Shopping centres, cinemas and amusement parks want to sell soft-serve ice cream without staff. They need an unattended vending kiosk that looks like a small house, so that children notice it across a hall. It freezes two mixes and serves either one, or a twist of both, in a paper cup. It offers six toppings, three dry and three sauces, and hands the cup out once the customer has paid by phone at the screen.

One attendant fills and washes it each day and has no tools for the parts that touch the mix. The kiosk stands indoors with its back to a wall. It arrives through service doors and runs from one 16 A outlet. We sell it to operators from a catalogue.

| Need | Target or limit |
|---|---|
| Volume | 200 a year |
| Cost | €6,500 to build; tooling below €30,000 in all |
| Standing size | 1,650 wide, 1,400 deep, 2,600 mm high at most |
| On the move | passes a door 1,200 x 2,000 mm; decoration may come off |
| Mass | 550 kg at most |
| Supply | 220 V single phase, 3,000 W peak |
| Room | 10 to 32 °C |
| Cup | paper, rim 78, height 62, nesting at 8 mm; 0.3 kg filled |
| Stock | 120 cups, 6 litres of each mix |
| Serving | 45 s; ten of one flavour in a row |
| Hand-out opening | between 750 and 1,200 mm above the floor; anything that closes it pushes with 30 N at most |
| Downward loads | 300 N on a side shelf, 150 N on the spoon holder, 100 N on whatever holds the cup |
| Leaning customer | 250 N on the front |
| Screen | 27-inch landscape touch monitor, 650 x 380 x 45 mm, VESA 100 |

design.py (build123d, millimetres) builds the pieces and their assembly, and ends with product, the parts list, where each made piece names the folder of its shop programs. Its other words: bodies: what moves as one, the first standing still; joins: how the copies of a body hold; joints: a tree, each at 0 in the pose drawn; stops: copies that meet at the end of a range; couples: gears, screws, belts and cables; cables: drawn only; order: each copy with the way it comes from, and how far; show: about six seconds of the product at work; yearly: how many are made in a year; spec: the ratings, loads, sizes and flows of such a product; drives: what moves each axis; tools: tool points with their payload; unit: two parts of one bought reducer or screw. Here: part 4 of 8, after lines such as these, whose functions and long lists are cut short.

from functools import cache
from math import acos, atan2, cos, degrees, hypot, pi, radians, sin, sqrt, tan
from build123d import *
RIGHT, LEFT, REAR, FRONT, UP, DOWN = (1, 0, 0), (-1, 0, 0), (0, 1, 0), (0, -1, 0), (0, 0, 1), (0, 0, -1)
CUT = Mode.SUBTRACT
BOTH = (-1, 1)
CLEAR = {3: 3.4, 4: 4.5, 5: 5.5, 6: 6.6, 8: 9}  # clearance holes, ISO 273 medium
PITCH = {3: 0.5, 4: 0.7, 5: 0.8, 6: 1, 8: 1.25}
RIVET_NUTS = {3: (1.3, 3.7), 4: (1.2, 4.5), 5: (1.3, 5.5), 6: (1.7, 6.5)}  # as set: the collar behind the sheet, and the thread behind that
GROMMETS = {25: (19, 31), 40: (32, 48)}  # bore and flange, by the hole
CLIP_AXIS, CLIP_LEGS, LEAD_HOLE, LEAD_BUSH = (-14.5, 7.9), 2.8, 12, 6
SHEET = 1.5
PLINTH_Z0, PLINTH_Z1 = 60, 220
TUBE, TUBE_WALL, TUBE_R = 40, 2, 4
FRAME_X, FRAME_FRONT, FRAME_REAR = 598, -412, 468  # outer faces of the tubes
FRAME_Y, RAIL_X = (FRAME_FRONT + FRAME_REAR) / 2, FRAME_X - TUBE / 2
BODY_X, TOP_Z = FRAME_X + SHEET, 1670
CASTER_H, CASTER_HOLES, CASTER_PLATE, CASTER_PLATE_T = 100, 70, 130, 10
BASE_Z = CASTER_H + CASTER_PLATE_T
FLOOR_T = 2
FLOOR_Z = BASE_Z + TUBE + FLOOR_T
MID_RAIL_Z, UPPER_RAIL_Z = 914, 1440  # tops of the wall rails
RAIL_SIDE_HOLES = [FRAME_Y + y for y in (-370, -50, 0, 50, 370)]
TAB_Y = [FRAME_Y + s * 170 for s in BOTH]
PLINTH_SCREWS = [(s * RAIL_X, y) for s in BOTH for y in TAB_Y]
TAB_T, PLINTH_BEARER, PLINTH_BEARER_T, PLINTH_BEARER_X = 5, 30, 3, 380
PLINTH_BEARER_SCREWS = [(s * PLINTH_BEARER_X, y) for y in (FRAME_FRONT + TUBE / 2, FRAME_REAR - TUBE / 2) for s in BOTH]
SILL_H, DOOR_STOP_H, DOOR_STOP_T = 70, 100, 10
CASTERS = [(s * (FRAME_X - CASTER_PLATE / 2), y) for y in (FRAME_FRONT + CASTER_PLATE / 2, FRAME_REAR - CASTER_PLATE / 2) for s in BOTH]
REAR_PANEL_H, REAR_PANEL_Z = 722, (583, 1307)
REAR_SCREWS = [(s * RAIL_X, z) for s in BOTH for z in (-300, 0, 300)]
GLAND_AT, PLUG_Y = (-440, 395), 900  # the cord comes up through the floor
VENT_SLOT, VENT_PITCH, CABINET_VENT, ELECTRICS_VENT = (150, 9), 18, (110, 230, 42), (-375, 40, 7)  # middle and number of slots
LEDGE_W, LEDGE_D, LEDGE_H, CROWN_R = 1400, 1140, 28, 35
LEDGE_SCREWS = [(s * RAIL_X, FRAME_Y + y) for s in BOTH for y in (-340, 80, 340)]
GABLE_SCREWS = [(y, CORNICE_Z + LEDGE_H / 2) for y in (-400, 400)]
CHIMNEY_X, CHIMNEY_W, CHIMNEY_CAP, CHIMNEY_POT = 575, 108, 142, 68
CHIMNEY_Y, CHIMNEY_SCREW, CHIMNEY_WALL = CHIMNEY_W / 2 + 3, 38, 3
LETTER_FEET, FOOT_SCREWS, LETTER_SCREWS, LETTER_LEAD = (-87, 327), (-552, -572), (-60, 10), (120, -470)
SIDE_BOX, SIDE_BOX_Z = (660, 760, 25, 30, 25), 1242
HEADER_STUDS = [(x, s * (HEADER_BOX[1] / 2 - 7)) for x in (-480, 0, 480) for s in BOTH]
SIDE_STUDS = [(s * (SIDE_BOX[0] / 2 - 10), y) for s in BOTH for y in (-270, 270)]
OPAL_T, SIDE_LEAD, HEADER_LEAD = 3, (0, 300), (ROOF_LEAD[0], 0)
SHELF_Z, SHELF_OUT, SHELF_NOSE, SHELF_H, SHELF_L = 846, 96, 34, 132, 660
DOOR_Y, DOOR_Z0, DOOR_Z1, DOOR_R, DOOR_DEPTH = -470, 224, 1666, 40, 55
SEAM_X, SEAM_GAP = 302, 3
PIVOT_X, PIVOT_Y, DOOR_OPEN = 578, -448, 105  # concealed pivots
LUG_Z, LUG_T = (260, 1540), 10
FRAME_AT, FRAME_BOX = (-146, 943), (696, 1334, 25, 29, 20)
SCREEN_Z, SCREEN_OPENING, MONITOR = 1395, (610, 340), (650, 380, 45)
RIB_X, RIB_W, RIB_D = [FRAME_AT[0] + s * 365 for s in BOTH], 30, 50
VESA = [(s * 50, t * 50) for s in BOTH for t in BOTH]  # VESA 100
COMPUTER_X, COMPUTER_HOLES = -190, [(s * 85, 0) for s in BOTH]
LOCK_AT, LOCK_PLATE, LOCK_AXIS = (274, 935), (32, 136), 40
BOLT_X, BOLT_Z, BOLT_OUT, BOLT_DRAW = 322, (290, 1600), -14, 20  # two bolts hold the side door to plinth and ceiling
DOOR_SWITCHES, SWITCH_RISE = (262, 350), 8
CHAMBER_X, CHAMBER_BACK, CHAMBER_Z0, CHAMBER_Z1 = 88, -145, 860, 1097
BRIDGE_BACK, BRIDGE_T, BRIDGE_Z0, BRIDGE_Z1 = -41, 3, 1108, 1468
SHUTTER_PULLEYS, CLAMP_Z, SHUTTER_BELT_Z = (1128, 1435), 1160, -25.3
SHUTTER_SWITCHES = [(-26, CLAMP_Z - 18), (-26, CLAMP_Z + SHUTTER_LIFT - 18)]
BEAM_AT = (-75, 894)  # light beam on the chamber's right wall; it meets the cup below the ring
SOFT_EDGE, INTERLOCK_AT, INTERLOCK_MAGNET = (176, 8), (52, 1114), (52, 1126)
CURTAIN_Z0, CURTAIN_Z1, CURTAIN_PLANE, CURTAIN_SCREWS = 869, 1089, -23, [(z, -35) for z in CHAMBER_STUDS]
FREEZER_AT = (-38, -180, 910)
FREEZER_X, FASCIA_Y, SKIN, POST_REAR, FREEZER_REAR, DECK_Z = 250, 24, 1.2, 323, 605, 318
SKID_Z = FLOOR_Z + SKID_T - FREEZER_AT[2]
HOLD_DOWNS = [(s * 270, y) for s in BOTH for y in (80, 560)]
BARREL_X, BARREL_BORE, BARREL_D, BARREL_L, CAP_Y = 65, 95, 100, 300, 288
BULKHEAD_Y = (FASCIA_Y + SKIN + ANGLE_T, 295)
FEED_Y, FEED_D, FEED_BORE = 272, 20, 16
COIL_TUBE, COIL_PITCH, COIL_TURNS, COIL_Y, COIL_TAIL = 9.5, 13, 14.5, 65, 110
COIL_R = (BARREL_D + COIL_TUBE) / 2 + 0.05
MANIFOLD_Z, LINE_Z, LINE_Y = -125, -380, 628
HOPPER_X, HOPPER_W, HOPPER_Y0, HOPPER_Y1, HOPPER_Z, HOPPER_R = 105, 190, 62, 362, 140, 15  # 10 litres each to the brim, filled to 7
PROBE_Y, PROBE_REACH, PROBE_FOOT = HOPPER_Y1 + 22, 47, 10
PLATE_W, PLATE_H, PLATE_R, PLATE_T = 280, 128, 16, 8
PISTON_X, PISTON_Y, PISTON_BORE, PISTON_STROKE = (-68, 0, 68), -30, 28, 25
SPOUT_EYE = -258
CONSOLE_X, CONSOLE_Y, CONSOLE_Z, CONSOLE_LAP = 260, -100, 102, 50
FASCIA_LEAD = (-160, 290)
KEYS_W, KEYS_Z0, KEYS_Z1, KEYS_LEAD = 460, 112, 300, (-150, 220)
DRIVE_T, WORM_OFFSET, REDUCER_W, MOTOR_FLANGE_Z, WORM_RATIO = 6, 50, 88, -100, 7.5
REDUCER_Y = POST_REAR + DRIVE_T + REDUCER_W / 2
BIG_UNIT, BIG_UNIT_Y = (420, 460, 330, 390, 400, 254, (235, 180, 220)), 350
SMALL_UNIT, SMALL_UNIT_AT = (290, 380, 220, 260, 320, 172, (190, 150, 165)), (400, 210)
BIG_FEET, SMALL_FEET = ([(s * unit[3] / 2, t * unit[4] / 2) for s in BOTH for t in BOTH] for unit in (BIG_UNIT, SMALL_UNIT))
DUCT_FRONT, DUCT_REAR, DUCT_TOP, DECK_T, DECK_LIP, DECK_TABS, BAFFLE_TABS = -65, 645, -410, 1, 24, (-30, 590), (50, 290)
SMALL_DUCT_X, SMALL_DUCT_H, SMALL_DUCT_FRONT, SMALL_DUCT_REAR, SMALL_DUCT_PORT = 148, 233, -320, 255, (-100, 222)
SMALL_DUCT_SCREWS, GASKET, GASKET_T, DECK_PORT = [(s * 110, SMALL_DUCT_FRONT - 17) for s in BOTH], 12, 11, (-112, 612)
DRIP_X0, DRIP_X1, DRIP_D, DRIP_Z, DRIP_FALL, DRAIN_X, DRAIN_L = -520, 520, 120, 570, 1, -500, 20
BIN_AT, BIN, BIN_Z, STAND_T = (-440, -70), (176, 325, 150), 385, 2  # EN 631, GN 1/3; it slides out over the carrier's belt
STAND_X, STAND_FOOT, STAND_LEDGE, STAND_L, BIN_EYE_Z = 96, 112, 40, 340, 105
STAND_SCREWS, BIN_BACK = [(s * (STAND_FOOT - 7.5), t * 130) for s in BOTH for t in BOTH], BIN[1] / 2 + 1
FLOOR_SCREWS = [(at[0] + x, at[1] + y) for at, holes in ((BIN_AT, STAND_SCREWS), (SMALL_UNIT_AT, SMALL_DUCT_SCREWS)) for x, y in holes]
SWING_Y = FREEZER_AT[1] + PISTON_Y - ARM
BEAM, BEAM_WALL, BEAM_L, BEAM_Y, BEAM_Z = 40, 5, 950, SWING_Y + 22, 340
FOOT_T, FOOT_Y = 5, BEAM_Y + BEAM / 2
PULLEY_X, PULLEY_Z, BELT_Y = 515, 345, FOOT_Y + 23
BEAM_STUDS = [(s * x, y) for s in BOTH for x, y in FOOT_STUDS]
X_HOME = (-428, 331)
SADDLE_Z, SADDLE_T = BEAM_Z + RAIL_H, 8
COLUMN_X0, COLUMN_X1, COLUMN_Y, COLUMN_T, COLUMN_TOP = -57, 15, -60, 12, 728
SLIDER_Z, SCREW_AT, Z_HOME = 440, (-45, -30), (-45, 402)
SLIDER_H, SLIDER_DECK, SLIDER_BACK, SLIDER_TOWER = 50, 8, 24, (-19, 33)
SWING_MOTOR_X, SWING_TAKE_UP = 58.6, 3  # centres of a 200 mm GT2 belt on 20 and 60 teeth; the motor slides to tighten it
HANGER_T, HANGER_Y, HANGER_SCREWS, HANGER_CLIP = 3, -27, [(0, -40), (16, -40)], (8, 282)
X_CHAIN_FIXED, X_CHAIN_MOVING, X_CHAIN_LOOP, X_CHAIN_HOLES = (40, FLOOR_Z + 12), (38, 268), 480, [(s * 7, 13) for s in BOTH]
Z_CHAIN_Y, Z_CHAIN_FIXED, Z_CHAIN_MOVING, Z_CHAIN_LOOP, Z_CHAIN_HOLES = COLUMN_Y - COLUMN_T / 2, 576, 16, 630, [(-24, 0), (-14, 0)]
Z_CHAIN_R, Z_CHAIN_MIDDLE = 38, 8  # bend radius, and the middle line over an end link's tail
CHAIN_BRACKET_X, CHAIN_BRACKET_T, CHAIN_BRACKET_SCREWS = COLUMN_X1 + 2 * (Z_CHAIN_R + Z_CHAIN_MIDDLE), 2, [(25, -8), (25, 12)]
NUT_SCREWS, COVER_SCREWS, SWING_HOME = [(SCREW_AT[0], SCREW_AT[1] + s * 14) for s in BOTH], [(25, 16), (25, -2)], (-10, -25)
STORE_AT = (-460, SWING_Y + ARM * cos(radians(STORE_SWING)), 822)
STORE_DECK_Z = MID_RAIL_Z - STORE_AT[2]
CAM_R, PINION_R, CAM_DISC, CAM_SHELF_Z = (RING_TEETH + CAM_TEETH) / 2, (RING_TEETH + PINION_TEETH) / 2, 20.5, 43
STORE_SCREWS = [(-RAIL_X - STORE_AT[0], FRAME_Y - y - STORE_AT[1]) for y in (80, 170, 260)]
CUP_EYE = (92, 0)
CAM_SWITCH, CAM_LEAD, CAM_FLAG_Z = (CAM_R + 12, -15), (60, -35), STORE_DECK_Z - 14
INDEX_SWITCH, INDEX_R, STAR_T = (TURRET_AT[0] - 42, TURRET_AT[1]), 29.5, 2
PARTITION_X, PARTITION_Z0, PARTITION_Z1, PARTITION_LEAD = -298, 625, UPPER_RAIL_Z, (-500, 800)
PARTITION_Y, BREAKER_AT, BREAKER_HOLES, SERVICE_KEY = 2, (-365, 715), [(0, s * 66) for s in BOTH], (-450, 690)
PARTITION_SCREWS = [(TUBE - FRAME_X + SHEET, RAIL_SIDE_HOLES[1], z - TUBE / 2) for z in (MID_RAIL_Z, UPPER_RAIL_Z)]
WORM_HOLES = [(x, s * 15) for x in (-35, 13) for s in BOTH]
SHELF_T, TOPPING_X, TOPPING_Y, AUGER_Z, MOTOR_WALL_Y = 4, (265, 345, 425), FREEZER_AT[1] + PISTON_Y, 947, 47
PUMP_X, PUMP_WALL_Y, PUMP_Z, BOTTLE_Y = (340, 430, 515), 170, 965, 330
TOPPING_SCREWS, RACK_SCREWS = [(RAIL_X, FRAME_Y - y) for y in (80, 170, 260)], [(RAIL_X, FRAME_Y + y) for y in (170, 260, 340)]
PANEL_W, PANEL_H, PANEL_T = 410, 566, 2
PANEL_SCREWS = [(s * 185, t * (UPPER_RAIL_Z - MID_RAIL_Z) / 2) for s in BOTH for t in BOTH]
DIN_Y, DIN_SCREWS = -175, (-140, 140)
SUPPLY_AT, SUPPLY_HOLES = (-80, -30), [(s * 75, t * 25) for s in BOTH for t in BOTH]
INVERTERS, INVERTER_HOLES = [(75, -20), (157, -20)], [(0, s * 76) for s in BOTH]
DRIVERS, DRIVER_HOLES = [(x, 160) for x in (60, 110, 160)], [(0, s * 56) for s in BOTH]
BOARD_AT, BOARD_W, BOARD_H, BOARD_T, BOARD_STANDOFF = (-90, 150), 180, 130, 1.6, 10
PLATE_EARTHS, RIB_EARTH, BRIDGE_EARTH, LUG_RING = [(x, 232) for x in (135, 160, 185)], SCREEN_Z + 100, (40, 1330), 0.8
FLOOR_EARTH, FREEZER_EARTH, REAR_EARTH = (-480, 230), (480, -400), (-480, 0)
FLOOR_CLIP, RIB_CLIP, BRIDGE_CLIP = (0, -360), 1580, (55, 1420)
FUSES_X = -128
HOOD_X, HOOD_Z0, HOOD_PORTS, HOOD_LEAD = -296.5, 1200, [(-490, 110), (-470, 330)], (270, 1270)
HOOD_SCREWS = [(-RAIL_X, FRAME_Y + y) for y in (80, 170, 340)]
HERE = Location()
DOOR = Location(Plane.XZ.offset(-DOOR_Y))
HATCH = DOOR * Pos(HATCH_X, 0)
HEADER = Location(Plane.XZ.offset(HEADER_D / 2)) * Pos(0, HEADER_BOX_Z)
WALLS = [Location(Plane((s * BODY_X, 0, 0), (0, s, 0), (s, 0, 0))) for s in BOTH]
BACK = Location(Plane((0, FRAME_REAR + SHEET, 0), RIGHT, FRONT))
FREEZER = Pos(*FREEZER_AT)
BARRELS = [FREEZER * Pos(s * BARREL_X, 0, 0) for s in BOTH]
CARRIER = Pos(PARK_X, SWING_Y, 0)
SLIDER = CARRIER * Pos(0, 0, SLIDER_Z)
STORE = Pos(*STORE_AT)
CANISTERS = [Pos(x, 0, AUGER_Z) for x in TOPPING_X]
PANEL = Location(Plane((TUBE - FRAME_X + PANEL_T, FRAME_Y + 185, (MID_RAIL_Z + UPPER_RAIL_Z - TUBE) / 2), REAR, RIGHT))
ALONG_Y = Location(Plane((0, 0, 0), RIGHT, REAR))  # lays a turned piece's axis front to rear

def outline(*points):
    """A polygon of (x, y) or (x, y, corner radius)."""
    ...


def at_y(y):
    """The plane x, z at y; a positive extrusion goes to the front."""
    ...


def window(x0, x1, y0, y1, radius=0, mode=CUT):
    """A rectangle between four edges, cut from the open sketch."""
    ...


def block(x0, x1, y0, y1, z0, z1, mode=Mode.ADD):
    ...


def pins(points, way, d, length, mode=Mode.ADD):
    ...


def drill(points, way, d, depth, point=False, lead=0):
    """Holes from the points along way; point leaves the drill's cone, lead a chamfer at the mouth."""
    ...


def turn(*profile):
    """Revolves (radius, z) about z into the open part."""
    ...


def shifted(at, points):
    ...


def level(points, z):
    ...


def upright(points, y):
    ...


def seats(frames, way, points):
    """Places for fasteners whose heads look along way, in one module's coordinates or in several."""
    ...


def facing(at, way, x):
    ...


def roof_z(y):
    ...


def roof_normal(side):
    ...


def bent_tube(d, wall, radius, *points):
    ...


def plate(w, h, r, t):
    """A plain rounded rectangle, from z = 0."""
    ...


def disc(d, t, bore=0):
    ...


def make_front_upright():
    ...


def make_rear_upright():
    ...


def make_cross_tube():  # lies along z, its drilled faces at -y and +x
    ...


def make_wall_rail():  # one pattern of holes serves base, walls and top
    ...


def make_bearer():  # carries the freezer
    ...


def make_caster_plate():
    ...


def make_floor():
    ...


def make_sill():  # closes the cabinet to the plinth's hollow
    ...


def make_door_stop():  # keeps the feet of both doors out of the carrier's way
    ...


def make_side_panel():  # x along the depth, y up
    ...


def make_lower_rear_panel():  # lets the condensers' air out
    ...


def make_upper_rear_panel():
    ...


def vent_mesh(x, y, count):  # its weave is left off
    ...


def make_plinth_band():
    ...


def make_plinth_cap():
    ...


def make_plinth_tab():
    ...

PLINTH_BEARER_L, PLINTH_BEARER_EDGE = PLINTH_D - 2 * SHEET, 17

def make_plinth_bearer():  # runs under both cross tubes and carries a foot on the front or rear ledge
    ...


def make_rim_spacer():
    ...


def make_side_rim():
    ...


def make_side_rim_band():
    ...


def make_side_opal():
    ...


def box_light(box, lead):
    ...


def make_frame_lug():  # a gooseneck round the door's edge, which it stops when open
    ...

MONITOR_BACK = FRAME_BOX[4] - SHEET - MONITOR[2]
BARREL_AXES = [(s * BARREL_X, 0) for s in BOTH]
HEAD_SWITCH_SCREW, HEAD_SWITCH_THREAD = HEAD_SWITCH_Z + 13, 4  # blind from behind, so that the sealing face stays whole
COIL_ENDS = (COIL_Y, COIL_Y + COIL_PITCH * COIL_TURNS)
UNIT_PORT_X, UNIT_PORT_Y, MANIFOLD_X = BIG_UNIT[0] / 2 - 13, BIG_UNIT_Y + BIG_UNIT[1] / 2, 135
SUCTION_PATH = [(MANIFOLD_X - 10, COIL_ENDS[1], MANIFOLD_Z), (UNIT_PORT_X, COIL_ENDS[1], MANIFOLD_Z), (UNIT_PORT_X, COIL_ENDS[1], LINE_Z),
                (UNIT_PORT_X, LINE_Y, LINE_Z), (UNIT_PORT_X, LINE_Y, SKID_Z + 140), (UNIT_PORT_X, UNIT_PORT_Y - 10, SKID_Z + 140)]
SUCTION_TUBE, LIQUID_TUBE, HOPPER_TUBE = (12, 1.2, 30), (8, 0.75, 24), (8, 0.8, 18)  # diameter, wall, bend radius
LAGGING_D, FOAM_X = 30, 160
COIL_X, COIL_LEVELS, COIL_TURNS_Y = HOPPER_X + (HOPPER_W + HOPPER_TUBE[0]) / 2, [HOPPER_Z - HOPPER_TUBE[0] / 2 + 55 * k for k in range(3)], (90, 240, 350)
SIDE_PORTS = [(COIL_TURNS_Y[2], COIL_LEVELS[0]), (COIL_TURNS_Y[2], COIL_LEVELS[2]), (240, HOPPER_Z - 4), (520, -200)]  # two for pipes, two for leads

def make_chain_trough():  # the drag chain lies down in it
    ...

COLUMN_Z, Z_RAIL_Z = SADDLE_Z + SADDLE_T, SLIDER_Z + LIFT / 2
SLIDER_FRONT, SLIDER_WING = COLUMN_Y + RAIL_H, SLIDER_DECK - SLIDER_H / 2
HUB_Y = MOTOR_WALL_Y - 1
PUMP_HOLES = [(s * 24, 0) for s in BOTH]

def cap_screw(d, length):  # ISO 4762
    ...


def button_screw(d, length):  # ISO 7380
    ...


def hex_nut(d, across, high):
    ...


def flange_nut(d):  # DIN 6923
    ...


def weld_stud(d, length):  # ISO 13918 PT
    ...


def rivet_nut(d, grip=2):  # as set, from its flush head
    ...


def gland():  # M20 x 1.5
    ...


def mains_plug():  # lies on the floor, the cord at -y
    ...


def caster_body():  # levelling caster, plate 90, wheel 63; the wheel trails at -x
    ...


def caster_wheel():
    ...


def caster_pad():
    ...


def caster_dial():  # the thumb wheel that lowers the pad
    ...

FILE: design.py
def barrel_foam():  # all round both coils, the valve block and the accumulator
    front, rear = BULKHEAD_Y[0] + 3, BULKHEAD_Y[1]
    with BuildPart() as foam:
        with BuildSketch(at_y(rear)):
            SlotCenterToCenter(2 * BARREL_X, 156)
        extrude(amount=rear - front)
        block(-FOAM_X, FOAM_X, front, rear - 9, MANIFOLD_Z - 25, 0)
        block(-FOAM_X, FOAM_X, COIL_ENDS[1] - 40, rear - 9, MANIFOLD_Z - 40, 0)
        drill(upright(BARREL_AXES, front), REAR, 2 * COIL_R + COIL_TUBE + 0.2, rear - front)
        drill([(x, FEED_Y, 0) for x, _ in BARREL_AXES], UP, FEED_D + 0.2, 90)
        for side, y, tube in zip(BOTH, COIL_ENDS, (LIQUID_TUBE, SUCTION_TUBE)):
            drill([(x + side * COIL_R, y, 1) for x, _ in BARREL_AXES], DOWN, COIL_TUBE + 1, COIL_TAIL)
            drill([(0, y, MANIFOLD_Z)], (side, 0, 0), tube[0] + 0.2, FOAM_X)
        drill([(-MANIFOLD_X, COIL_ENDS[1], MANIFOLD_Z)], RIGHT, 44.2, 2 * MANIFOLD_X)
        block(-MANIFOLD_X, MANIFOLD_X, COIL_ENDS[0] - 12.2, COIL_ENDS[0] + 12.2, MANIFOLD_Z - 16, MANIFOLD_Z + 22, CUT)
        drill([(x, COIL_ENDS[0], MANIFOLD_Z) for x, _ in BARREL_AXES], DOWN, 24.2, 40)
    return foam.part


@cache
def lagging():
    path = [(FOAM_X, *SUCTION_PATH[0][1:]), *SUCTION_PATH[1:-1], (UNIT_PORT_X, UNIT_PORT_Y + 2, SUCTION_PATH[-1][2])]
    return bent_tube(LAGGING_D, (LAGGING_D - SUCTION_TUBE[0]) / 2 - 0.05, SUCTION_TUBE[2], *path)


def hopper_foam():
    w, r = HOPPER_W / 2, HOPPER_R + SKIN
    with BuildPart() as foam:
        block(-219, 219, HOPPER_Y0 - 16, HOPPER_Y1 + 16, HOPPER_Z - 28, DECK_Z)
        with BuildSketch(at_y(HOPPER_Y1)):
            for s in BOTH:
                add(outline((s * HOPPER_X - w, DECK_Z), (s * HOPPER_X - w, HOPPER_Z, r), (s * HOPPER_X + w, HOPPER_Z, r), (s * HOPPER_X + w, DECK_Z)))
        extrude(amount=HOPPER_Y1 - HOPPER_Y0, mode=CUT)
        (y0, y1, y2), (z0, z1, z2), half = COIL_TURNS_Y, COIL_LEVELS, HOPPER_TUBE[0] / 2 + 0.1
        for s in BOTH:  # room of the coil
            block(s * (COIL_X - 22), s * (COIL_X + half), y0 - half, y2 + half, z0 - half, z2 + half, CUT)
        for y in (y1, y2):
            block(-COIL_X, COIL_X, y - half, y + half, z0 - half, z0 + half, CUT)
        for z in (z0, z2):
            block(COIL_X, 220, y2 - 20, y2 + half, z - half, z + half, CUT)
        drill([(x, FEED_Y, 0) for x, _ in BARREL_AXES], UP, FEED_D + 0.2, HOPPER_Z + 1)
    return foam.part


@cache
def level_probe():  # hangs over the hopper's rear edge, and fills the notch in the lid
    with BuildPart() as probe:
        block(-7, 7, -PROBE_REACH - 5, 6, 0, PROBE_FOOT)
        pins([(0, -PROBE_REACH, 0)], DOWN, 4, 150)
        drill([(0, 0, 0)], UP, CLEAR[4], PROBE_FOOT)
    return probe.part


@cache
def sensor():  # flat proximity or light switch; one M3 screw, the head toward +y
    with BuildPart() as switch:
        block(-5, 5, -5, 5, 0, 3)
        block(-5, 5, 5, 21, 0, 8)
        drill([(0, 0, 0)], UP, CLEAR[3], 3)
    return switch.part


def curtain(side):  # one bar of the light curtain, outside the chamber's wall
    with BuildPart() as bar:
        block(side * CHAMBER_X, side * (CHAMBER_X + 10), CURTAIN_Z0 - 3, CURTAIN_Z1 + 3, CURTAIN_PLANE + 4, CURTAIN_PLANE - 18)
        drill([(side * CHAMBER_X, *at) for at in CURTAIN_SCREWS], (side, 0, 0), 3, 6)
    return bar.part

@cache
def clutch():  # the hub of a friction clutch: its spring nut presses the pulley against the flange
    with BuildPart() as hub:
        turn((4, 0), (8, 0), (8, 7), (6, 7), (6, 15.2), (11, 15.2), (11, 23), (4, 23))
        drill([(0, 0, 3.5)], RIGHT, 3, 8)
    return hub.part


@cache
def side_chain_end():  # end link of a drag chain along x, with two inserts in its side lug
    with BuildPart() as link:
        block(-12, 12, -8, 8, 0, 22)
        block(-12, 12, -6.5, 6.5, 2, 20, CUT)
        block(-12, 12, 8, 18, 0, 7)
        drill(level(X_CHAIN_HOLES, 0), UP, 3, 7)
    return link.part


@cache
def flat_chain_end():  # end link of a drag chain along x, screwed on by its tail
    with BuildPart() as link:
        block(-30, 10, -6, 6, 0, 3)
        block(-8, 10, -6, 6, 3, 15)
        block(-8, 10, -5, 5, 3, 13, CUT)
        drill(level(Z_CHAIN_HOLES, 0), UP, CLEAR[3], 3)
    return link.part


KEY_ROW, KEY_PITCH, KEY_D, READOUT = 146, 31, 20, (136, 64)
KEYS = [(s * (36 + k * KEY_PITCH), KEY_ROW) for s in BOTH for k in range(6)] + [(x, z) for x in (-8, 214) for z in (181, 222)]
READOUTS = [(-113, 203), (113, 203)]


def key_panel():
    with BuildPart() as panel:
        with BuildSketch():
            window(-KEYS_W / 2, KEYS_W / 2, KEYS_Z0, KEYS_Z1, 3, Mode.ADD)
        extrude(amount=4)
        with BuildSketch(Plane.XY.offset(4)):
            with Locations(*READOUTS):
                RectangleRounded(*READOUT, 4)
        extrude(amount=-2.5, mode=CUT)
        pins(level([KEYS_LEAD], 0), DOWN, 18, LEAD_BUSH)
    return panel.part


def monitor():  # open frame, 27 inch; its glass on z = 0
    with BuildPart() as screen:
        with BuildSketch():
            RectangleRounded(*MONITOR[:2], 3)
        extrude(amount=-MONITOR[2])
        drill(level(VESA, -MONITOR[2]), UP, 4, 8)
    return screen.part


def flanged_box(w, d, h, holes, screw):  # a case with a lug at each hole
    with BuildPart() as case:
        add(plate(w, d, 3, h))
        with BuildSketch():
            with Locations(*holes):
                RectangleRounded(22, 22, 3)
        extrude(amount=3)
        drill(level(holes, 0), UP, CLEAR[screw], 3)
    return case.part


def power_supply():
    with BuildPart() as supply:
        block(-107.5, 90.5, -57.5, 57.5, 0, 30)
        block(90.5, 107.5, -57.5, 57.5, 0, 18)
        drill(level(SUPPLY_HOLES, 0), UP, 4, 4.5)
        drill([(-45, 0, 30)], DOWN, 58, 2)
    return supply.part


def din_rail():  # EN 60715, 35 x 7.5
    with BuildPart() as top_hat:
        with BuildSketch(Plane.YZ):
            add(outline((-17.5, 7.5), (-17.5, 6.5), (-13.5, 6.5), (-13.5, 0), (13.5, 0), (13.5, 6.5), (17.5, 6.5), (17.5, 7.5), (12.5, 7.5), (12.5, 1), (-12.5, 1), (-12.5, 7.5)))
        extrude(amount=155, both=True)
        drill([(x, 0, 0) for x in DIN_SCREWS], UP, CLEAR[4], 1)
    return top_hat.part


@cache
def din_module(w, high):  # hooks behind both lips of the rail
    with BuildPart() as module:
        with BuildSketch(Plane.YZ):
            add(outline((-42, 4), (-16.9, 4), (-16.9, 6.45), (-17.55, 6.45), (-17.55, 7.5), (17.55, 7.5), (17.55, 6.45), (16.9, 6.45), (16.9, 4), (42, 4),
                        (42, 0.7 * high), (22, 0.7 * high), (22, high), (-22, high), (-22, 0.7 * high), (-42, 0.7 * high)))
        extrude(amount=w / 2, both=True)
    return module.part


def stop_button():  # for a 22 mm hole
    with BuildPart() as button:
        turn((0, -18), (11, -18), (11, 0), (14.75, 0), (14.75, 11), (9, 11), (9, 20), (20, 20), (20, 39, 8), (0, 39))
    return button.part


def stop_contacts():  # screws onto the button from behind
    with BuildPart() as contacts:
        add(plate(30, 30, 4, 44))
        drill([(0, 0, 0)], UP, 22, 17)
    return contacts.part


@cache
def key_switch():  # for a 22 mm hole
    with BuildPart() as switch:
        turn((0, -18), (11, -18), (11, 0), (14.75, 0), (14.75, 11), (10, 11), (10, 20), (0, 20))
        block(-1, 1, -4, 4, 10, 20, CUT)
    return switch.part


@cache
def breaker_box():  # its flap looks along z; a bush takes both cords through the partition
    with BuildPart() as box:
        add(flanged_box(70, 110, 80, BREAKER_HOLES, 4))
        add(plate(50, 60, 3, 88))
        pins([(0, 0, 0)], DOWN, 24, LEAD_BUSH)
    return box.part


LOCK_SCREWS, LOCK_CAM_Z = [(0, -45), (0, 5)], -DOOR_DEPTH - 1


def lock_case():  # flush swing-handle lock
    w, h = LOCK_PLATE
    with BuildPart() as case:
        add(plate(w, h, 5, 5))
        add(plate(w - 8.4, h - 12.4, 2, 20).moved(Pos(0, 0, -20)))
        pins([(0, LOCK_AXIS, -20)], DOWN, 20, -LOCK_CAM_Z - 20.1)
        drill([(0, LOCK_AXIS, 5)], DOWN, 10.1, 70)
        block(-10, 10, -60, -56, 3, 5, CUT)  # finger notch
        drill(level(LOCK_SCREWS, -20), UP, 4, 10)
    return case.part


def lock_cover():  # bears on the skin from behind
    w, h = LOCK_PLATE
    with BuildPart() as cover:
        add(plate(w, h, 4, 22 - SHEET).moved(Pos(0, 0, -22)))
        add(plate(w - 4, h - 4, 2, 20).moved(Pos(0, 0, -20)), mode=CUT)
        drill([(0, LOCK_AXIS, -22)], UP, 21, 2)
        drill(level(LOCK_SCREWS, -22), UP, CLEAR[4], 2)
    return cover.part


def lock_handle():  # on its spindle, which ends in a square
    with BuildPart() as handle:
        with BuildSketch(Plane.XY.offset(5.1)):
            with Locations((0, -33)):
                SlotCenterToCenter(66, 19, rotation=90)
        extrude(amount=7)
        drill([(0, -62, 12.1)], DOWN, 12, 2)
        block(-1, 1, -66, -58, 7, 12.1, CUT)  # keyway
        pins([(0, 0, 5.1)], DOWN, 10, 5.1 - LOCK_CAM_Z)
        block(-3.5, 3.5, -3.5, 3.5, LOCK_CAM_Z - 3, LOCK_CAM_Z)
        drill([(0, 0, LOCK_CAM_Z - 3)], UP, 4, 12)
    return handle.part


def lock_cam():  # lies behind the side door's flange
    with BuildPart() as cam:
        with BuildSketch(Plane.XY.offset(LOCK_CAM_Z)):
            window(-10, 42, -9, 9, 5, Mode.ADD)
            Rectangle(7.05, 7.05, mode=CUT)
        extrude(amount=-3)
    return cam.part


@cache
def bolt_case():  # weld-on spring bolt
    with BuildPart() as case:
        block(-12, 12, -45, 45, -SHEET, 2 * BOLT_OUT + 4)
        drill([(0, 45, BOLT_OUT)], FRONT, 8.1, 90)
        block(-3.1, 3.1, -BOLT_DRAW - 3, 3, BOLT_OUT, -30, CUT)
    return case.part


@cache
def bolt():
    with BuildPart() as bar:
        pins([(0, -20, BOLT_OUT)], REAR, 8, 100)
        pins([(0, 0, BOLT_OUT)], DOWN, 6, 26)
    return bar.part


@cache
def pump():  # peristaltic; its motor passes the wall
    with BuildPart() as head:
        add(flanged_box(30, 30, 3, PUMP_HOLES, 3))
        pins([(0, 0, 0)], UP, 38, 24)
        pins([(0, 0, 0)], DOWN, 28, 44)
        pins([(s * 9, 0, 14) for s in BOTH], REAR, 6, 30)
    return head.part


@cache
def bottle():  # hangs by its shoulder
    with BuildPart() as flask:
        turn((0, -150), (36, -150, 6), (36, 0), (40, 0), (40, 70), (18, 95), (18, 112), (3.5, 112), (3.5, 110), (16.5, 110), (16.5, 94), (38.5, 69), (38.5, 1.5), (34.5, 1.5), (34.5, -148.5, 5), (0, -148.5))
    return flask.part


@cache
def nozzle():  # hose tail, M6
    with BuildPart() as tail:
        turn((1.5, -14), (3, -14), (3, 0), (5.5, 0), (5.5, 5), (2.5, 5), (2.5, 18), (1.5, 18))
    return tail.part


@cache
def thumb_screw(length):  # M4, high head
    with BuildPart() as screw:
        turn((0, -length), (2, -length), (2, 0), (4, 0), (4, 6), (8, 6), (8, 9.5), (0, 9.5))
    return screw.part


def waste_bin():
    w, d, h = BIN
    with BuildPart() as pan:
        with BuildSketch(Plane.XY.offset(h)):
            RectangleRounded(w, d, 16)
        extrude(amount=-3)
        for wall, mode in ((0, Mode.ADD), (2, CUT)):
            with BuildSketch(Plane.XY.offset(h)):
                RectangleRounded(w - 24 - 2 * wall, d - 24 - 2 * wall, 26 - wall)
            extrude(amount=wall - h, taper=3, mode=mode)
    return pan.part


# ---------------------------------------------------------------- Places that several pieces share

WALL_RAILS = [(s, z - TUBE / 2, up) for z, up in ((BASE_Z + TUBE, -1), (MID_RAIL_Z, 1), (TOP_Z, 1)) for s in BOTH] + [(-1, UPPER_RAIL_Z - TUBE / 2, 1)]
RAIL_L = FRAME_REAR - FRAME_FRONT - 2 * TUBE
TURNS = [Rot(0, 0, a) for a in (0, 180)]
FLIP = Rot(180, 0, 0)
SIDE_BOXES, SHELVES = [w * Pos(0, SIDE_BOX_Z) for w in WALLS], [w * Pos(0, SHELF_Z) for w in WALLS]
SHELF_FRAMES = [facing((s * BODY_X, 0, SHELF_Z), (0, -s, 0), (s, 0, 0)) for s in BOTH]
REAR_PANELS = [BACK * Pos(0, z) for z in REAR_PANEL_Z]
CHIMNEYS = [Pos(s * CHIMNEY_X, CHIMNEY_Y, roof_z(CHIMNEY_Y)) for s in BOTH]
CHIMNEY_NUTS = seats(CHIMNEYS, roof_normal(1), [(s * CHIMNEY_SCREW, 0, 0) for s in BOTH])
ROOF_SEATS = seats(HERE, roof_normal(-1), [(x, y, roof_z(y)) for x in LETTER_FEET for y in FOOT_SCREWS])
GABLE_SEATS = [p for s in BOTH for p in seats(HERE, (s, 0, 0), [(s * LEDGE_W / 2, y, z) for y, z in GABLE_SCREWS])]
LETTER_PORT = facing((*LETTER_LEAD, roof_z(LETTER_LEAD[1])), roof_normal(-1), RIGHT)
PIVOTS = [(s, Pos(s * PIVOT_X, PIVOT_Y, z)) for s in BOTH for z in LUG_Z]
LUG_FACES = {-1: HERE, 1: Pos(0, 0, LUG_T) * Rot(0, 180, 0)}
BLUE_FRAME, SCREEN = DOOR * Pos(*FRAME_AT), DOOR * Pos(FRAME_AT[0], SCREEN_Z)
FRAME_INSIDE = FRAME_BOX[4] - SHEET
COMPUTER = SCREEN * Pos(COMPUTER_X, 0, MONITOR_BACK - 2) * FLIP
LOCK, SPINDLE = DOOR * Pos(*LOCK_AT), DOOR * Pos(LOCK_AT[0], LOCK_AT[1] + LOCK_AXIS)
BOLTS = [DOOR * Pos(BOLT_X, z) * r for z, r in zip(BOLT_Z, TURNS[::-1])]
SHUTTER_IDLER, SHUTTER_DRIVE = (HATCH * Pos(0, z, BRIDGE_BACK) for z in SHUTTER_PULLEYS)
SHUTTER_HUB = SHUTTER_DRIVE * Pos(0, 0, SHUTTER_BELT_Z - BRIDGE_BACK - 11.1)
SHUTTER_EYES = [HATCH * Pos(*at, BRIDGE_BACK + BRIDGE_T) for at in SHUTTER_SWITCHES]
HATCH_EYE = HATCH * facing((CHAMBER_X, BEAM_AT[1], BEAM_AT[0]), RIGHT, DOWN)
INTERLOCK = HATCH * Pos(*INTERLOCK_AT, BRIDGE_BACK + BRIDGE_T)
DOOR_EYES = [facing((x, FRAME_FRONT, TOP_Z - TUBE / 2 + SWITCH_RISE), FRONT, LEFT) for x in DOOR_SWITCHES]
BEATERS = [b * ALONG_Y for b in BARRELS]
REDUCERS = [b * Pos(0, REDUCER_Y, 0) * Rot(0, 0, 90 - 90 * s) for s, b in zip(BOTH, BARRELS)]
BEATER_MOTORS = [b * Pos(s * WORM_OFFSET, REDUCER_Y, MOTOR_FLANGE_Z) for s, b in zip(BOTH, BARRELS)]
HOPPERS = [FREEZER * Pos(s * HOPPER_X, 0, 0) for s in BOTH]
PROBES = [h * Pos(0, PROBE_Y, DECK_Z + 2) for h in HOPPERS]
PISTONS = [FREEZER * Pos(x, PISTON_Y, 0) for x in PISTON_X]
KEYBOARD = FREEZER * Location(at_y(CONSOLE_Y))
HEAD_SWITCH = FREEZER * facing((0, PLATE_T, HEAD_SWITCH_SCREW), REAR, RIGHT)
BIG_COOLER, SMALL_COOLER = FREEZER * Pos(0, BIG_UNIT_Y, SKID_Z), Pos(*SMALL_UNIT_AT, FLOOR_Z)
BIG_BAFFLE, SMALL_BAFFLE = (p * Location(at_y(-unit[1] / 2)) for p, unit in ((BIG_COOLER, BIG_UNIT), (SMALL_COOLER, SMALL_UNIT)))
INLET, DUCT_PORT = FREEZER * Location(at_y(DUCT_FRONT)), SMALL_COOLER * Pos(*SMALL_DUCT_PORT, SMALL_DUCT_H - SHEET)
DRIP = Pos(DRAIN_X, FREEZER_AT[1] + FASCIA_Y, DRIP_Z) * Rot(0, -DRIP_FALL, 0) * Pos(-DRAIN_X, 0, 0)
WASTE = Pos(*BIN_AT, BIN_Z)
BIN_EYE, FASCIA_EYE = WASTE * facing((0, BIN_BACK, BIN_EYE_Z), FRONT, RIGHT), FREEZER * facing((0, FASCIA_Y + SKIN, SPOUT_EYE), REAR, LEFT)
X_IDLER, X_DRIVE = (facing((s * PULLEY_X, FOOT_Y, PULLEY_Z), REAR, RIGHT) for s in BOTH)
X_HUB = X_DRIVE * Pos(0, 0, BELT_Y - FOOT_Y - 17.5)
X_EYE = facing((X_HOME[0], FOOT_Y + FOOT_T, X_HOME[1]), REAR, LEFT)
X_RAIL, Z_RAIL = Pos(0, BEAM_Y, BEAM_Z), CARRIER * facing((0, COLUMN_Y, Z_RAIL_Z), REAR, UP)
Z_DRIVE, Z_EYE = CARRIER * Pos(*SCREW_AT, SADDLE_Z), CARRIER * facing((Z_HOME[0], COLUMN_Y, Z_HOME[1]), REAR, LEFT)
SWING_DRIVE, SWING_EYE = SLIDER * Pos(SWING_MOTOR_X, 0, SLIDER_WING) * FLIP, SLIDER * Pos(*SWING_HOME, SLIDER_H / 2) * Rot(0, 0, -90)
SWING_HUB_Z = -SLIDER_H / 2 - 16.2
X_CHAIN_ENDS = [facing((X_CHAIN_FIXED[0], SWING_Y + HANGER_Y, X_CHAIN_FIXED[1]), FRONT, RIGHT), CARRIER * facing((X_CHAIN_MOVING[0], HANGER_Y, X_CHAIN_MOVING[1]), FRONT, RIGHT)]
Z_CHAIN_ENDS = [CARRIER * facing((COLUMN_X1, Z_CHAIN_Y, Z_CHAIN_FIXED), RIGHT, UP), SLIDER * facing((CHAIN_BRACKET_X, Z_CHAIN_Y, Z_CHAIN_MOVING), LEFT, UP)]
RELEASE = STORE * Pos(0, PINION_R, 0) * Rot(0, 0, -90)
STORE_EYE = STORE * facing((*CUP_EYE, 0), DOWN, FRONT)
TURRET_BRACKET = STORE * Pos(0, 0, UPPER_RAIL_Z - STORE_AT[2])
CAM_EYE, INDEX_EYE = STORE * facing((*CAM_SWITCH, STORE_DECK_Z), DOWN, LEFT), TURRET_BRACKET * facing((*INDEX_SWITCH, 0), DOWN, REAR)
BREAKER, SERVICE = (facing((x, PARTITION_Y - SHEET, z), FRONT, RIGHT) for x, z in (BREAKER_AT, SERVICE_KEY))
HOOD_GROMMETS = seats(HERE, UP, level(HOOD_PORTS, UPPER_RAIL_Z)) + seats(HERE, RIGHT, [(HOOD_X, *HOOD_LEAD)])
AUGER_DRIVES = [c * facing((0, MOTOR_WALL_Y + SHELF_T, 0), FRONT, UP) for c in CANISTERS]
AUGERS = [c * facing((0, HUB_Y, 0), FRONT, UP) for c in CANISTERS]
PUMPS = [facing((x, PUMP_WALL_Y, PUMP_Z), FRONT, RIGHT) for x in PUMP_X]
EARTH_STUDS = [*[(PANEL * Pos(*at), PANEL_T) for at in PLATE_EARTHS], (Pos(*FLOOR_EARTH, FLOOR_Z), FLOOR_T),  # each with its sheet's thickness
               (FREEZER * facing((-FREEZER_X - SKIN, *FREEZER_EARTH), LEFT, FRONT), SKIN), *[(p * Pos(*REAR_EARTH, SHEET), SHEET) for p in REAR_PANELS],
               (HATCH * Pos(*BRIDGE_EARTH, BRIDGE_BACK) * FLIP * TURNS[1], BRIDGE_T)]
EARTHS = [p for p, t in EARTH_STUDS] + [DOOR * Pos(RIB_X[0], RIB_EARTH, -SHEET - RIB_D) * FLIP * TURNS[1]]
CLIPS = [*[facing((s * (FRAME_X - TUBE), y, TOP_Z - TUBE / 2), (-s, 0, 0), UP) for s in BOTH for y in RAIL_SIDE_HOLES[1::-1]], facing((*FLOOR_CLIP, FLOOR_Z), UP, REAR),
         DOOR * facing((RIB_X[0], RIB_CLIP, -SHEET - RIB_D), DOWN, LEFT), CARRIER * facing((HANGER_CLIP[0], HANGER_Y, HANGER_CLIP[1]), FRONT, UP),
         HATCH * facing((*BRIDGE_CLIP, BRIDGE_BACK), DOWN, LEFT)]
FRAME_NUTS = [*seats(REAR_PANELS, UP, level(REAR_SCREWS, SHEET)), *seats(HERE, UP, level(PLINTH_SCREWS, BASE_Z)),
              *seats(HERE, DOWN, level(LEDGE_SCREWS, TOP_Z) + level(TOPPING_SCREWS + RACK_SCREWS, MID_RAIL_Z)),
              *seats([Pos(0, 0, z) for z in (MID_RAIL_Z, UPPER_RAIL_Z)], DOWN, level(shifted(STORE_AT, STORE_SCREWS), 0)),
              *seats(Pos(-SHEET, 0, 0), LEFT, PARTITION_SCREWS), *seats(PANEL, DOWN, level(PANEL_SCREWS, -PANEL_T)), *[p * FLIP for p in CLIPS[:6]]]
FREEZER_PORTS = [*seats(FREEZER, LEFT, [(-FREEZER_X, *at) for at in SIDE_PORTS[2:]]), *seats(FREEZER, RIGHT, [(FREEZER_X, *at) for at in SIDE_PORTS[:2]]),
                 *seats(FREEZER, REAR, upright([FASCIA_LEAD], FASCIA_Y)), *seats(FREEZER, RIGHT, [(FREEZER_X, *SIDE_PORTS[3])]),
                 FREEZER * Pos(*DECK_PORT, DUCT_TOP - SKIN)]
INVERTER_PLACES, DRIVER_PLACES, BOARD = [PANEL * Pos(*at) for at in INVERTERS], [PANEL * Pos(*at) for at in DRIVERS], PANEL * Pos(*BOARD_AT)


# ---------------------------------------------------------------- Words for the product

WHITE, BLUE, BLUE_PLASTIC, GREY = "#f1f0ee paint", "#0aa9e2 paint", "#0aa9e2 plastic", "light grey paint"
TUBE_STEEL, SHEET_STEEL, STAINLESS, SHEET_ALLOY, ALLOY = "mild steel S235", "steel DC01", "stainless steel 304", "aluminium 5052-H32", "aluminium 6061-T6"
ACRYLIC, ACETAL, NYLON, COPPER = "acrylic", "acetal (POM)", "PA12", "copper"
TRIM, POLYTHENE = "ASA", "HDPE"


def made(folder, material, finish, **more):
    return {"folder": folder, "material": material, "finish": finish, **more}


def bought(name, material, finish, grams, *threads, **more):
    return {"bought": name, "material": material, "finish": finish, "grams": grams, **({"threads": sum(threads, [])} if threads else {}), **more}


def threaded(d, points, way, depth, male=False, pitch=None):
    return [{"male": male, "d": d, "pitch": pitch or PITCH[d], "from": list(p), "to": list(Vector(p) + Vector(way) * depth)} for p in points]


def shank(d, start, end, pitch=None):
    return threaded(d, [(0, 0, start)], UP, end - start, True, pitch)


def bore(d, start, end, pitch=None):
    return threaded(d, [(0, 0, start)], UP, end - start, False, pitch)


def stud(d, length):
    return bought(f"weld stud M{d} x {length}, ISO 13918 PT, steel 4.8, copper plated", "steel", "steel", round(0.0062 * d * d * length, 1), shank(d, 2, length))


def flanged_nut(d):
    return bought(f"flange nut M{d}, smooth, class 8, zinc plated, DIN 6923", "steel", "zinc steel", {5: 1.8, 8: 7}[d], bore(d, 0, d))


def blind_nut(d, grip=2):
    collar, thread = RIVET_NUTS[d]
    return bought(f"blind rivet nut M{d}, knurled, flush head, stainless", "stainless steel 304", "stainless steel", round(0.066 * d * d, 1), bore(d, grip + collar, grip + collar + thread), set=True)


def thumb(length):
    return bought(f"knurled thumb screw M4 x {length}, DIN 464, stainless", "stainless steel 304", "stainless steel", 7 + length / 10, shank(4, -length, 0))


def rubber_grommet(hole, t):
    return bought(f"rubber grommet {hole} x {GROMMETS[hole][0]} for a {t} mm panel", "rubber", "black rubber", round(hole * hole / 220, 1), flexible=True)


def gear_motor(rpm, shaft=False, watts=15):
    name = f"worm gear motor 58 x 40, 24 V {watts} W, {rpm} rpm" + (", with Hall encoder" if rpm <= 30 else "")
    return bought(name, "steel", "steel", 19) if shaft else bought(name, "zinc", "zinc steel", 390, threaded(4, level(WORM_HOLES, 0), DOWN, 6))


def every(name, count, first=1):
    return [f"{name}-{first + k}" for k in range(count)]


def some(name, *numbers):
    return [f"{name}-{k}" for k in numbers]


def joined(how, a, b, *pairs):
    return [[f"{a}-{i}", f"{b}-{j}", how] for i, j in pairs or [(1, 1)]]


def put(copies, way=None, travel=40, **more):
    return {"put": copies, **({"from": list(way), "travel": travel} if way else {}), **more}


def carry(copies, *moves):
    """Put in along several straight moves, each a way and a length, listed from its place outward."""
    return {"put": copies, "path": [list(Vector(way) * length) for way, length in moves]}


def aside(name, *steps):
    return {"group": name, "steps": list(steps)}


def spot(frame, *point):
    """A point of a module, in the kiosk."""
    return [round(v, 3) for v in (frame * Pos(*point or (0, 0, 0))).position]


def hinge(name, on, at, axis, **more):
    return {"name": name, "type": "hinge", "on": on, "moves": name, "at": at, "axis": list(axis), **more}


def slide(name, on, at, axis, low, high, **more):
    return {"name": name, "type": "slide", "on": on, "moves": name, "at": at, "axis": list(axis), "range": [low, high], **more}


def drive(joint, case, shaft, rated, peak, speed):
    return {"joint": joint, "by": [case, shaft], "rated": rated, "peak": peak, "speed": speed}


def cable(d, finish, *legs):
    """Each leg is a body's name and the corners that lie on it; the cable runs straight between them and rounds each."""
    points = [(leg[0], Vector(p)) for leg in legs for p in leg[1:]]
    through = []
    for k, ((near, a), (far, b)) in enumerate(zip(points, points[1:])):
        way, bend = (b - a).normalized(), min(0.4 * (b - a).length, 50)
        ends = ((near, a + way * (bend if k else 0)), (far, b - way * (bend if k < len(points) - 2 else 0)))
        through += [[body, [round(v, 1) for v in p], [round(v, 3) for v in way]] for body, p in ends]
    return {"d": d, "finish": finish, "through": through}


# ---------------------------------------------------------------- Cable ways

POWER, SIGNAL, EARTH, HOSE, PIPE = "black rubber", "grey plastic", "#7fb32a plastic", "white rubber", "copper"


def on_panel(x, y, *heights):
    return [spot(PANEL, x, y, h) for h in heights]


def from_plug(at, rise=45):
    """Out of a plug of the controller board."""
    return on_panel(BOARD_AT[0] + at[0], BOARD_AT[1] + at[1], BOARD_STANDOFF + BOARD_T + 2, rise)


def from_lug(k):
    """Out of an earth lug's barrel."""
    return [spot(EARTHS[k], 0, y, z) for y, z in ((15, 2.5), (30, 4), (36, 35))]


def din(x, side, lane=0):
    """Out of a module's upper (1) or lower (-1) terminal."""
    return on_panel(x, DIN_Y + side * 42, 20 + lane) + on_panel(x, DIN_Y + side * 62, 30 + lane)


def supply(k):
    """Out of a terminal of the 24 V supply."""
    return on_panel(SUPPLY_AT[0] + 99, SUPPLY_AT[1] - 45 + 11 * k, 18, 60)


def rising(port, k):
    """The k-th cable up through a grommet of the electrics hood."""
    (x, y), r, a = HOOD_PORTS[port], 3.3 * sqrt(k + 0.5), radians(137.5 * k)
    return [(x + r * cos(a), y + r * sin(a), z) for z in (UPPER_RAIL_Z - 40, UPPER_RAIL_Z + 40 + 4 * k)]


def overhead(k, x):
    """The k-th lane along the rear, under the ceiling, from the left wall to x."""
    return [(-425, 230, 1290 + 5 * k), *rising(1, k), (-400, 420, 1500 + 6 * k), (x - 60, 420, 1500 + 6 * k)]


def fused(k):
    """Out of the k-th way of the 24 V fuse block, and over the supply."""
    x = FUSES_X - 21 + 6 * k
    return din(x, 1) + on_panel(x, -60, 120)


def bunch(k, count):
    """Where the k-th of count cables lies in a bundle."""
    return 3.4 * cos(2 * pi * k / count), 3.4 * sin(2 * pi * k / count)


def clipped(clip, k, count, way=1):
    """Through a cable clip."""
    u, v = bunch(k, count)
    return [spot(CLIPS[clip], CLIP_AXIS[0] + u, s * way * 22, CLIP_AXIS[1] + v) for s in BOTH]


def hanging(k, count, x, y, z):
    """The lowest part of the loop between a clip on the frame and one on a door."""
    u, v = bunch(k, count)
    return ("frame", (x + 1.5 * v, y + u, 1580), (x + 1.5 * v, y + 30 + u, z - u)), (x + 1.5 * v, y - 40 - u, z - u)


def to_side_door(k):
    down, low = hanging(k, 7, 520, -345, 1240)
    return (("frame", *overhead(7 + k, 520), (530, 340, 1542 + 6 * k), (535, 110, 1590 + 5 * k), *clipped(2, k, 7, -1), *clipped(3, k, 7, -1)), down,
            ("side door", low, *clipped(7, k, 7), (490, -412 + 5 * k, 1495 + 5 * k)))


def to_main_door(k):
    down, low = hanging(k, 4, -505, -340, 1380)
    return (("frame", *rising(0, k), (-530, 60, 1600 + 6 * k), *clipped(0, k, 4), *clipped(1, k, 4)), down,
            ("main door", low, *clipped(5, k, 4), (-455, -424 + 5 * k, 1606)))


def to_floor(k):
    """Down the left wall and along the floor, under the bin's stand and the beam."""
    x, z = -410 + 7 * k, FLOOR_Z + 6 + 7 * k
    return [(x, 100, 1180), (x - 20, 140, 800), (x, 140, z), (x, -262, z), (-330, -355, z)]


def x_chain(u=0, v=0):
    """Along the carriage's drag chain, u inside its middle line and v to the side: the fixed half and the moving half."""
    fixed, moving = (Vector(spot(end, 12, s * u, 11 + v)) for end, s in zip(X_CHAIN_ENDS, (1, -1)))
    return [fixed, (X_CHAIN_LOOP - u, fixed.Y, fixed.Z)], [(X_CHAIN_LOOP - u, moving.Y, moving.Z), moving]


def z_chain(u=0, v=0):
    """The same for the lift's drag chain."""
    fixed, moving = (Vector(spot(end, 10, s * v, Z_CHAIN_MIDDLE + u)) for end, s in zip(Z_CHAIN_ENDS, (1, -1)))
    return [fixed, (fixed.X, fixed.Y, Z_CHAIN_LOOP - u)], [(moving.X, moving.Y, Z_CHAIN_LOOP - u), moving]


def to_slider(u, v, *end):
    """From the carriage's clip, round the saddle and through the lift's drag chain."""
    fixed, moving = z_chain(u, v)
    x, y = moving[1].X, moving[1].Y
    return (("carriage", (300, y + 16, 280), (335, y + 4, 318), (354 + u, y, 350), (354 + u, y, 400), (fixed[0].X, y, 480), fixed[1]),
            ("lift", moving[0], (x, y, 400 + u), (x - 45, y + 4, 400 + u), (x - 45, y + 4, 480 + u), *end))


def trailing(lane, k):
    """Down the left wall, through the clip in the middle of the floor and the drag chain to the clip on the carriage."""
    fixed, moving = x_chain(*bunch(k, 4))
    return ("frame", *to_floor(lane), *clipped(4, k, 4, -1), *fixed), ("carriage", *moving, *clipped(6, k, 4))


def to_console(k):
    """Through the freezer's left side, between foam and panel, and through the fascia."""
    z = 281 + 4.6 * k
    return [(-380, 60, 1060 + 4.6 * k)] + [spot(FREEZER, *p) for p in ((-280, 242, z - 154), (-234, 238, z - 154), (-233, 150, z - 70), (-235, 70, z), (-232, 38, z), (-166, 38, z), (-156, 5, z))]


def to_freezer(k):
    """Through the rear port of the freezer's left side."""
    u, v = (2.6 * c for c in bunch(k, 6))
    return [(-400, 340 + u, 860), (-350, 340 + u, 710 + v), (-255, 340 + u, 710 + v)]


def into_duct(k):
    """Down through the grommet over the hopper unit."""
    u, v = (1.8 * c for c in bunch(k, 3))
    return [spot(DUCT_PORT, u, v, z) for z in (90, -50)]


def to_store(k):
    """Through the partition's grommet."""
    u, v = (1.4 * c for c in bunch(k, 3))
    return [(-490 + u, 36 + v, 1100), *[(PARTITION_LEAD[0] + u, y, PARTITION_LEAD[1] + v) for y in (36 + v, -25)]]


if __name__ == "__main__":
    assembly = Compound(children=[
        *[Pos(x, y, CASTER_H) * make_caster_plate() for x, y in CASTERS],  # Caster plate
        *[Pos(s * RAIL_X, FRAME_FRONT + TUBE / 2, BASE_Z) * make_front_upright() for s in BOTH],  # Front upright
        *[Pos(s * RAIL_X, FRAME_REAR - TUBE / 2, BASE_Z) * make_rear_upright() for s in BOTH],  # Rear upright
        *[facing((TUBE - FRAME_X, FRAME_Y + s * (RAIL_L + TUBE) / 2, z), RIGHT, DOWN) * make_cross_tube() for z in (BASE_Z + TUBE / 2, TOP_Z - TUBE / 2) for s in BOTH],  # Cross tube
        *[facing((s * RAIL_X, FRAME_Y - s * up * RAIL_L / 2, z), (0, s * up, 0), (-s, 0, 0)) * make_wall_rail() for s, z, up in WALL_RAILS],  # Wall rail
        *[facing((FREEZER_AT[0] + x, FRAME_FRONT + TUBE, BASE_Z + TUBE / 2), REAR, RIGHT) * make_bearer() for x, y in HOLD_DOWNS[::2]],  # Bearer
        Pos(0, 0, BASE_Z + TUBE) * make_floor(),  # Floor-1
        *[facing((0, y, FLOOR_Z), FRONT, RIGHT) * make_sill() for y in (FRAME_FRONT + DOOR_STOP_T + SHEET, FRAME_REAR)],  # Sill
        facing((SEAM_X, FRAME_FRONT + DOOR_STOP_T, FLOOR_Z), FRONT, RIGHT) * make_door_stop(),  # Door stop-1
        HERE * make_chain_trough(),  # Chain trough-1
        *[p * LUG_FACES[s] * make_frame_lug() for s, p in PIVOTS],  # Frame lug
        *[facing((x, 0, 0), RIGHT, REAR) * make_side_panel() for x in (-BODY_X, FRAME_X)],  # Side panel

        *[p * disc(8, 18) for p in seats(HERE, UP, level(BEAM_STUDS + shifted(SMALL_UNIT_AT, SMALL_FEET), FLOOR_Z - FLOOR_T))],  # Floor stud
        *[p * rivet_nut(5) for p in FRAME_NUTS],  # Frame nut
        *[p * rivet_nut(6) for p in seats(HERE, DOWN, level(shifted(FREEZER_AT, HOLD_DOWNS), BASE_Z + TUBE))],  # Bearer nut
        *[p * rivet_nut(5) for p in seats(HERE, DOWN, level(FLOOR_SCREWS, FLOOR_Z))],  # Frame nut
        *[p * rivet_nut(5) for p in seats(HERE, UP, level(PLINTH_BEARER_SCREWS, BASE_Z))],  # Frame nut
        *[p * rivet_nut(5) for p in seats(HERE, DOWN, level(HOOD_SCREWS, UPPER_RAIL_Z))],  # Frame nut
        *[p * FLIP * rivet_nut(3) for p in DOOR_EYES],  # Switch nut
        *[Pos(0, 0, PLINTH_Z0) * r * make_plinth_band() for r in TURNS],  # Plinth band
        Pos(0, 0, PLINTH_Z1 - SHEET) * make_plinth_cap(),  # Plinth cap-1
        *[r * Pos(RAIL_X, s * y, BASE_Z - TAB_T) * make_plinth_tab() for s, r in zip((1, -1), TURNS) for y in TAB_Y],  # Plinth tab
        *[p * button_screw(5, 16) for p in seats(HERE, DOWN, level(PLINTH_SCREWS, BASE_Z - TAB_T))],  # Plinth screw
        *[facing((s * PLINTH_BEARER_X - PLINTH_BEARER_EDGE, -PLINTH_BEARER_L / 2, BASE_Z), REAR, RIGHT) * make_plinth_bearer() for s in BOTH],  # Plinth bearer
        *[p * button_screw(5, 12) for p in seats(HERE, DOWN, level(PLINTH_BEARER_SCREWS, BASE_Z - PLINTH_BEARER_T))],  # Panel screw
        *[Pos(x, y, 0) * caster_body() for x, y in CASTERS],  # Caster
        *[Pos(x - 45, y, 31.5) * Rot(90, 0, 0) * caster_wheel() for x, y in CASTERS],  # Caster wheel
        *[Pos(x + 8, y, 0) * caster_pad() for x, y in CASTERS],  # Caster pad
        *[Pos(x + 8, y, 0) * caster_dial() for x, y in CASTERS],  # Caster dial
        *[p * cap_screw(8, 16) for p in seats([Pos(x, y, CASTER_H - 8) for x, y in CASTERS], DOWN, [(s * CASTER_HOLES / 2, t * CASTER_HOLES / 2, 0) for s in BOTH for t in BOTH])],  # Caster screw
        REAR_PANELS[0] * make_lower_rear_panel(),  # Lower rear panel-1
        REAR_PANELS[1] * make_upper_rear_panel(),  # Upper rear panel-1
        REAR_PANELS[1] * Pos(0, 0, SHEET) * vent_mesh(*CABINET_VENT),  # Vent mesh-1
        REAR_PANELS[1] * Pos(0, 0, SHEET) * vent_mesh(*ELECTRICS_VENT),  # Electrics mesh-1
        *[p * button_screw(5, 12) for p in seats(REAR_PANELS, DOWN, level(REAR_SCREWS, 0))],  # Rear screw
        Pos(*GLAND_AT, FLOOR_Z - FLOOR_T) * FLIP * gland(),  # Cable gland-1
        Pos(*GLAND_AT, FLOOR_Z) * hex_nut(20, 26, 6),  # Gland nut-1
        Pos(GLAND_AT[0], PLUG_Y, 0) * mains_plug(),  # Mains plug-1
        *[p * Pos(0, 0, SIDE_BOX[4] - SHEET) * make_side_rim() for p in SIDE_BOXES],  # Side rim
        *[p * r * make_side_rim_band() for p in SIDE_BOXES for r in TURNS],  # Side rim band
        *[p * weld_stud(5, 30) for p in seats(SIDE_BOXES, DOWN, level(SIDE_STUDS, SIDE_BOX[4] - SHEET))],  # Side rim stud
        *[p * Pos(0, 0, SIDE_BOX[4] - SHEET - OPAL_T) * make_side_opal() for p in SIDE_BOXES],  # Side opal
        *[p * box_light(SIDE_BOX, SIDE_LEAD) for p in SIDE_BOXES],  # Side light
        *[p * make_rim_spacer() for p in seats(SIDE_BOXES, UP, level(SIDE_STUDS, 0)) + seats(HEADER, UP, level(HEADER_STUDS, 0))],  # Rim spacer
        *[p * flange_nut(5) for p in seats(SIDE_BOXES, DOWN, level(SIDE_STUDS, -SHEET))],  # Flange nut
